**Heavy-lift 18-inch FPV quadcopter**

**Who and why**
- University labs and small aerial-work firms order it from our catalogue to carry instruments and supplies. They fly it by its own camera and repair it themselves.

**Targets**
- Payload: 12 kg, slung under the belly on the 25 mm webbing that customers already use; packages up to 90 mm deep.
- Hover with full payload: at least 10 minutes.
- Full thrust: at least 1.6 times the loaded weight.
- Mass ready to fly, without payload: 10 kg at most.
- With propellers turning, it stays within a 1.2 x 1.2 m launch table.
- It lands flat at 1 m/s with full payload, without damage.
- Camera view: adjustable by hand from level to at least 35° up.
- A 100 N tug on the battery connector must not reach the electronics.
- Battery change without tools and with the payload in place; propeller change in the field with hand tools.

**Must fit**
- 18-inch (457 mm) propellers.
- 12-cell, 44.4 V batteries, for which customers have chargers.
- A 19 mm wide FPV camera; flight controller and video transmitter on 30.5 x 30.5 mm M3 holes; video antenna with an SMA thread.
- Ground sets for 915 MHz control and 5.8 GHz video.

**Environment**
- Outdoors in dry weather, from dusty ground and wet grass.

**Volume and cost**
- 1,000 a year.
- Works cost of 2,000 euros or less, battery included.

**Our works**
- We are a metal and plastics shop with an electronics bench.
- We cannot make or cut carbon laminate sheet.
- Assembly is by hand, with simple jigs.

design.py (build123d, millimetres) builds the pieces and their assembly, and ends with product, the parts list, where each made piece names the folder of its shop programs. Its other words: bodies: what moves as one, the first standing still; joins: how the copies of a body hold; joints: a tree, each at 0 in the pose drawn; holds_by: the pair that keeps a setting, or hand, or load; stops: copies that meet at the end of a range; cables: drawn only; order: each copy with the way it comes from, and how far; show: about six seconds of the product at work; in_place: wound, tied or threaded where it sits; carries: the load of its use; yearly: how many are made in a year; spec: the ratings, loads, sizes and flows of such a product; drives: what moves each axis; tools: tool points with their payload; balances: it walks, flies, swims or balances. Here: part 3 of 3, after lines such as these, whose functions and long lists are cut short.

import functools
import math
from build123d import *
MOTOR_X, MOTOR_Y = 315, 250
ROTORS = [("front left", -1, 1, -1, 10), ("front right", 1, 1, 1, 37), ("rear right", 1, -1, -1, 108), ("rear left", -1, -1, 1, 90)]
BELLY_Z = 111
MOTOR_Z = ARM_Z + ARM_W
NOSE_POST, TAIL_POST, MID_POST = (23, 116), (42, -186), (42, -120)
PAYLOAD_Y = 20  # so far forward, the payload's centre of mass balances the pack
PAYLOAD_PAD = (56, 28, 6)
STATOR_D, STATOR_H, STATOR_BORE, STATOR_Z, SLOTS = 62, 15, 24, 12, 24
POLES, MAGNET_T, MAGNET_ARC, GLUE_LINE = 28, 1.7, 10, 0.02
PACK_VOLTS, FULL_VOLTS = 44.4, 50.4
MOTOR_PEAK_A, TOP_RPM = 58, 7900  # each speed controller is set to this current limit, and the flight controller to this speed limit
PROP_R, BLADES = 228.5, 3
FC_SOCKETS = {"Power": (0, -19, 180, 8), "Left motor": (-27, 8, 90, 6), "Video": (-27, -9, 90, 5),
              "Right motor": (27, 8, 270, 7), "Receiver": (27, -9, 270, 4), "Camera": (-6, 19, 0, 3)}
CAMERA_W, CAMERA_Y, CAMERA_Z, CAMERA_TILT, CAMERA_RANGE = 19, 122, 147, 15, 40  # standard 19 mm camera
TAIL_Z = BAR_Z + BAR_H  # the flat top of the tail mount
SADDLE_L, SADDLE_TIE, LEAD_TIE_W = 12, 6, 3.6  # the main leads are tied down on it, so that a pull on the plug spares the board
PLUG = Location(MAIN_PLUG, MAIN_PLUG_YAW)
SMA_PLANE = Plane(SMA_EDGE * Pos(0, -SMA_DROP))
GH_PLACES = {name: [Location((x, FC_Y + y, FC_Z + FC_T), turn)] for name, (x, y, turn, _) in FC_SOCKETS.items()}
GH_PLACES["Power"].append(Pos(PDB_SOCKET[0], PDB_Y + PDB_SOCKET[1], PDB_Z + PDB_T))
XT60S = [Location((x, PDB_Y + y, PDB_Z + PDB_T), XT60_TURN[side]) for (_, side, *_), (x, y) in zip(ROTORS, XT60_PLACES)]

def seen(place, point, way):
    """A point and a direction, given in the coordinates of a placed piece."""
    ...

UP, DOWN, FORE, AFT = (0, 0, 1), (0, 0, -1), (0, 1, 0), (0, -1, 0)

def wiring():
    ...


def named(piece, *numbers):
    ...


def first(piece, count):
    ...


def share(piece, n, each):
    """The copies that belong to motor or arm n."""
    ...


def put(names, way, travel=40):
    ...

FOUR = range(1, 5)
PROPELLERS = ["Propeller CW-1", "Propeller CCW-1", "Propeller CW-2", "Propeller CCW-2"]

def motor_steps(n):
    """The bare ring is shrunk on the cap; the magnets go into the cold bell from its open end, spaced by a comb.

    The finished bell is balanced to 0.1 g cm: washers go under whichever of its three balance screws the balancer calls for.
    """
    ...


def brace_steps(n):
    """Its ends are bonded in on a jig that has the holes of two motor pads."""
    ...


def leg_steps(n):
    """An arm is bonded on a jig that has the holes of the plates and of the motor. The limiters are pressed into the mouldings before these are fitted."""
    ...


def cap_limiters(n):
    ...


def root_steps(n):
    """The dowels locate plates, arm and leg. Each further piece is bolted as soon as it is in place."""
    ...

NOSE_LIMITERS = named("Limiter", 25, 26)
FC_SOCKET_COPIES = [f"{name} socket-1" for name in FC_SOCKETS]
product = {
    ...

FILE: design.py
    "bodies": {
        "frame": ["Bottom plate-1"],
        **{f"{name} rotor": [
            PROPELLERS[n - 1], *share("Magnet", n, POLES), *share("Bearing inner ring", n, 2), *share("Balance screw", n, BLADES), *share("Drive screw", n, BLADES),
            *[f"{piece}-{n}" for piece in ("Motor shaft", "Bell cap", "Flux ring", "Bearing spacer", "Shaft washer", "Shaft screw", "Propeller washer", "Propeller nut")]]
           for n, (name, *_) in zip(FOUR, ROTORS)},
        "camera": ["Camera-1", *first("Camera screw", 4), *first("Friction washer", 4)],
    },
    # Frame, motor and board screws go in with thread locker; it is listed as a join only where a screw turns with its piece
    "joins": [
        *[[nut_copy, "Clamp plate-1", "press"] for nut_copy in first("Root nut", 4) + first("Board nut", 8)],
        *[join for n in FOUR for join in (
            # Toughened epoxy, on faces that are masked and abraded; its glass beads keep the carbon off the aluminium
            [f"Arm-{n}", f"Root block-{n}", "glue"], [f"Motor mount-{n}", f"Arm-{n}", "glue"], [f"Brace end-{n}", f"Brace-{min(n, 5 - n)}", "glue"],
            [f"Foot-{n}", f"Leg-{n}", "glue"],  # primer and rubber-toughened cyanoacrylate
            *[[dowel, f"Root block-{n}", "press"] for dowel in share("Dowel", n, 2)],
            *[[limiter, f"Leg-{n}", "press"] for limiter in share("Limiter", n, 4)], *[[limiter, f"Corner cap-{n}", "press"] for limiter in cap_limiters(n)],
            [f"Stator core-{n}", f"Motor base-{n}", "press"], [f"Flux ring-{n}", f"Bell cap-{n}", "press"], [f"Motor shaft-{n}", f"Bell cap-{n}", "press"],
            [f"Shaft screw-{n}", f"Motor shaft-{n}", "glue"],
            *[[locked, f"Bell cap-{n}", "glue"] for locked in share("Drive screw", n, BLADES) + share("Balance screw", n, BLADES)],
            [f"Bearing outer ring-{2 * n - 1}", f"Motor base-{n}", "press"],  # with retaining compound
            *[[magnet, f"Flux ring-{n}", "glue"] for magnet in share("Magnet", n, POLES)],
            [f"Capacitor-{n}", f"Speed controller-{n}", "solder"], [f"Speed controller-{n}", f"Wire sleeve-{n}", "glue"],  # by its self-adhesive pad
            *[[f"{tape}-{n}", held, "glue"] for tape in ("Tape", "Outer tape") for held in (f"Arm-{n}", f"Wire sleeve-{n}")],
            [f"XT60 socket-{n}", "Distribution board-1", "solder"])],
        *[[limiter, "Nose mount-1", "press"] for limiter in NOSE_LIMITERS],
        *[[socket, "Flight controller-1", "solder"] for socket in FC_SOCKET_COPIES], ["Power socket-2", "Distribution board-1", "solder"],
        # The power plugs hold by their spring contacts and the GH plugs by a latch; all come apart by hand
        *[[f"{kind} plug-{n}", f"{kind} socket-{n}", "press"] for kind, places in {"XT60": XT60S, **GH_PLACES}.items() for n in range(1, len(places) + 1)],
        ["Main plug-1", "Pack plug-1", "press"],
        *[[locked, "Camera-1", "glue"] for locked in first("Camera screw", 4)],  # a nylon patch on the thread
        *[[tie, held, "tie"] for tie in first("Cable tie", 2) for held in ("Tail mount-1", "Receiver antenna-1")], ["Lead tie-1", "Tail mount-1", "tie"],
        *[["Plug tie-1", held, "tie"] for held in ("Tail mount-1", "Main plug-1")],
        *[[pad, "Bottom plate-1", "glue"] for pad in first("Payload pad", 2)],
        ["Receiver-1", "Top plate-1", "glue"],  # double-sided foam tape
        ["Battery pad-1", "Top plate-1", "glue"], *[[guard, "Pack-1", "glue"] for guard in first("Battery guard", 2)],
        *[[cover, "Pack-1", "glue"] for cover in ["Tab cover-1", *first("Side guard", 2)]], ["Plug boot-1", "Pack plug-1", "glue"],  # by the pack's maker
        *[[strap, held, "tie"] for strap in first("Strap", 2) for held in ("Pack-1", "Top plate-1")],  # drawn through a buckle and closed by hook and loop
    ],
    "joints": [
        *[{"name": name, "type": "hinge", "on": "frame", "moves": f"{name} rotor", "at": [side * MOTOR_X, end * MOTOR_Y, MOTOR_Z + STATOR_Z], "axis": [0, 0, 1]}
          for name, side, end, _, _ in ROTORS],
        {"name": "camera tilt", "type": "hinge", "on": "frame", "moves": "camera", "at": [0, CAMERA_Y, CAMERA_Z], "axis": [1, 0, 0],
         "range": [-CAMERA_TILT, CAMERA_RANGE - CAMERA_TILT], "holds_by": ["Friction washer-1", "Nose mount-1"]},
    ],
    "stops": [{"joint": "camera tilt", "at": end, "between": ["Camera screw-3", "Nose mount-1"]} for end in (-CAMERA_TILT, CAMERA_RANGE - CAMERA_TILT)],
    # 0.045 N m/A. A hover with 12 kg takes 51 N a rotor: 5,800 rpm, 1.4 N m, 31 A, 14 A/mm2 in the winding, 50 W lost in the motor.
    # Full throttle gives 96 N: 7,900 rpm, 2.6 N m, 58 A. That takes 39.5 V, and the pack sags from 44.4 to 40.6.
    # On a full pack the current limit and the speed limit hold the same figures, at 86% duty and 200 A from the pack.
    # Thrust goes from the shaft through its end screw and washer to the lower bearing, all in metal. The wave spring
    # pushes the upper bearing the same way, so that thrust never takes its preload off.
    "drives": [{"joint": name, "by": [f"Stator core-{n}", f"Flux ring-{n}"], "rated": 1.5, "peak": 2.6, "speed": 6 * TOP_RPM} for n, (name, *_) in zip(FOUR, ROTORS)],
    "tools": [{"on": "Bottom plate-1", "at": [0, PAYLOAD_Y, BELLY_Z - PAYLOAD_PAD[2]], "payload_kg": 12}],
    "balances": True,
    "carries": [{"on": ["Bottom plate-1"], "newtons": 118}],  # the payload, slung on webbing

    # Rails
    #   44.4 V (50.4 full), 82 A in a loaded hover, 232 A for seconds: pack and its 175 A slow fuse > 6 AWG pair > QS8 > 6 AWG pair > distribution board.
    #     1,590 uF lie across it (330 at each controller, 270 on the board); two suppressors clamp it.
    #   24 V, 0.68 A: converter on the distribution board > power loom > flight controller > 1 A fuse > transmitter (0.63 A); > 0.25 A fuse > camera.
    #   5 V, 0.5 A: converter on the distribution board > power loom > diode > flight controller and its buzzer > 0.25 A fuse > receiver.
    #     USB joins that rail through a diode of its own, so neither source can feed the other.
    #     Each converter has an input fuse and limits its output to 1.25 A. No loom that flexes lies on the 5 V rail.
    #   3.3 V, 0.25 A: regulator on the flight controller, for its processor, inertial sensor, barometer and on-screen display.
    # Each motor (58 A peak): XT60 > 12 AWG pair in the arm's sleeve > 80 A speed controller in its swelling > three 14 AWG phase wires.
    #   The wires are soldered to the controller's pads, and end in keyed plugs in the bay; the two controllers of a side share one signal plug.
    #   Three twisted wires bring its throttle, and take back its current, charge used, speed and temperature.
    #   It has no encoder or brake: the controller senses back EMF and brakes electrically.
    # Camera > loom > flight controller, which writes volts, amps, charge and warnings into the video > loom > transmitter > coax > SMA jack.
    # Dipole > coax > receiver > loom > flight controller.
    # Stopping: the radio's arming switch or a lost link stops all four drives; the QS8 isolates the pack. Its half on the aircraft is tied to the tail mount, and two hands part it.
    "cables": wiring(),
    "order": [
        *[step for n in FOUR for step in motor_steps(n) + leg_steps(n)],
        *[brace_steps(n) for n in (1, 2)],
        {"group": "deck", "steps": [{"put": ["Clamp plate-1"]}, put(first("Root nut", 4), UP, 10), put(first("Board nut", 8), DOWN, 10)]},
        {"group": "power", "steps": [{"put": ["Distribution board-1"]}, put([*first("XT60 socket", 4), "Power socket-2"], UP, 15)]},
        {"group": "control", "steps": [{"put": ["Flight controller-1"]}, put(FC_SOCKET_COPIES, UP, 10), put(first("Grommet", 4), UP, 10)]},
        {"group": "nose", "steps": [{"put": ["Nose mount-1"]}, put(NOSE_LIMITERS, DOWN, 10), put("Camera-1", FORE, 35),
                                    *[put(named(piece, n, n + 2), (2 * n - 3, 0, 0), 25) for n in (1, 2) for piece in ("Friction washer", "Camera screw")]]},
        {"group": "tail", "steps": [
            {"put": ["Tail mount-1"]}, put(named("Long standoff", 5, 6), UP, 60), put("SMA jack-1", -SMA_PLANE.z_dir, 20), put("SMA nut-1", SMA_PLANE.z_dir, 15), put("Video antenna-1", SMA_PLANE.z_dir, 15),
            put("Receiver antenna-1", UP, 30), {"put": first("Cable tie", 2), "in_place": "tied"}]},
        {"group": "roof", "steps": [{"put": ["Top plate-1"]}, put("Receiver-1", DOWN, 10), put("Battery pad-1", UP, 10)]},
        {"group": "battery", "steps": [{"put": ["Pack-1", "Tab cover-1", "Pack plug-1", "Plug boot-1", *first("Side guard", 2)]}, put("Battery guard-1", UP, 10), put("Battery guard-2", DOWN, 10)]},
        {"put": ["Bottom plate-1"]},
        put(first("Payload pad", 2), DOWN, 10),
        *[put(f"@arm {n}", UP, 20) for n in FOUR],
        put("@deck", UP, 20),
        *[step for n in FOUR for step in root_steps(n)],
        *[step for n in FOUR for step in (put(f"Long standoff-{n}", UP, 20), put(f"Plate screw-{n}", DOWN, 20))],
        *[step for n in FOUR for step in (put(f"@motor {n}", UP, 20), put(share("Motor screw", n, 2), DOWN, 25))],
        *[put(f"@brace {n}", DOWN, 15) for n in (1, 2)],
        put(first("Brace washer", 8), DOWN, 10),
        put(first("Brace screw", 8), DOWN, 30),
        *[put(f"@loom {n}", UP, 20) for n in FOUR],
        {"put": first("Tape", 4) + first("Outer tape", 4), "in_place": "wound"},
        *[step for n in FOUR for step in (put(f"@cap {n}", UP, 20), put(named("Cap screw", n, n + 4), UP, 20))],
        put(first("Long spacer", 4) + first("Short spacer", 4), UP, 15),
        put("@power", UP, 45),
        put("@control", UP, 45),
        put(first("Board screw", 8), UP, 25),
        put([*first("XT60 plug", 4), *[f"{name} plug-1" for name in FC_SOCKETS], "Power plug-2"], UP, 20),
        put("Video transmitter-1", UP, 60),
        put(first("Transmitter screw", 4), DOWN, 15),
        put("@tail", UP, 60),
        put(named("Plate screw", 5, 6), DOWN, 20),
        {"put": ["Lead tie-1"], "in_place": "tied"},
        put(first("Mount ring", 2), UP, 10),
        put("@roof", UP, 20),
        put(named("Plate screw", *range(7, 15)), UP, 20),
        put("@nose", FORE, 45),
        put(named("Flange screw", 9, 10), UP, 20),
        put(PROPELLERS, UP, 35),
        put(first("Drive screw", 12), UP, 25),
        put(first("Propeller washer", 4), UP, 20),
        put(first("Propeller nut", 4), UP, 20),
        put("@battery", UP, 40),
        *[{"put": [f"{piece}-{n}" for piece in ("Strap", "Strap tab")], "in_place": "wound"} for n in (1, 2)],
        put("Main plug-1", seen(PLUG, (0, 0, 0), (1, 0, 0))[1], 15),
        {"put": ["Plug tie-1"], "in_place": "tied"},
    ],
    "show": [
        {"move": {"camera tilt": CAMERA_RANGE - CAMERA_TILT}, "seconds": 1},
        {"move": {name: hand * 360 for name, _, _, hand, _ in ROTORS}, "seconds": 1.5, "steady": True},
        {"move": {name: hand * 1800 for name, _, _, hand, _ in ROTORS}, "seconds": 2, "steady": True},
        {"move": {name: hand * (3600 + 360 * hand) for name, _, _, hand, _ in ROTORS}, "seconds": 2, "steady": True},
    ],
    # The watts and the motors' loads are those of full throttle, the tail mount's that of a pull on the plug, through the tie on its saddle; a hover with the full payload takes 3,650 W, and lasts 13 minutes on four fifths of the pack.
    "spec": {"grams": 7800, "volts": PACK_VOLTS, "watts": 10300, "mates": [["Video transmitter-1", "holes 30.5"], ["Flight controller-1", "holes 30.5"]],
             "loads": [*[{"on": f"Motor base-{n}", "newtons": 96, "way": [0, 0, 1]} for n in FOUR],
                       {"on": "Tail mount-1", "newtons": 100, "at": [0, TAIL_POST[1] + SADDLE_TIE, TAIL_Z], "way": [round(c, 3) for c in seen(PLUG, (0, 0, 0), (1, 0, 0))[1]]}]},
}
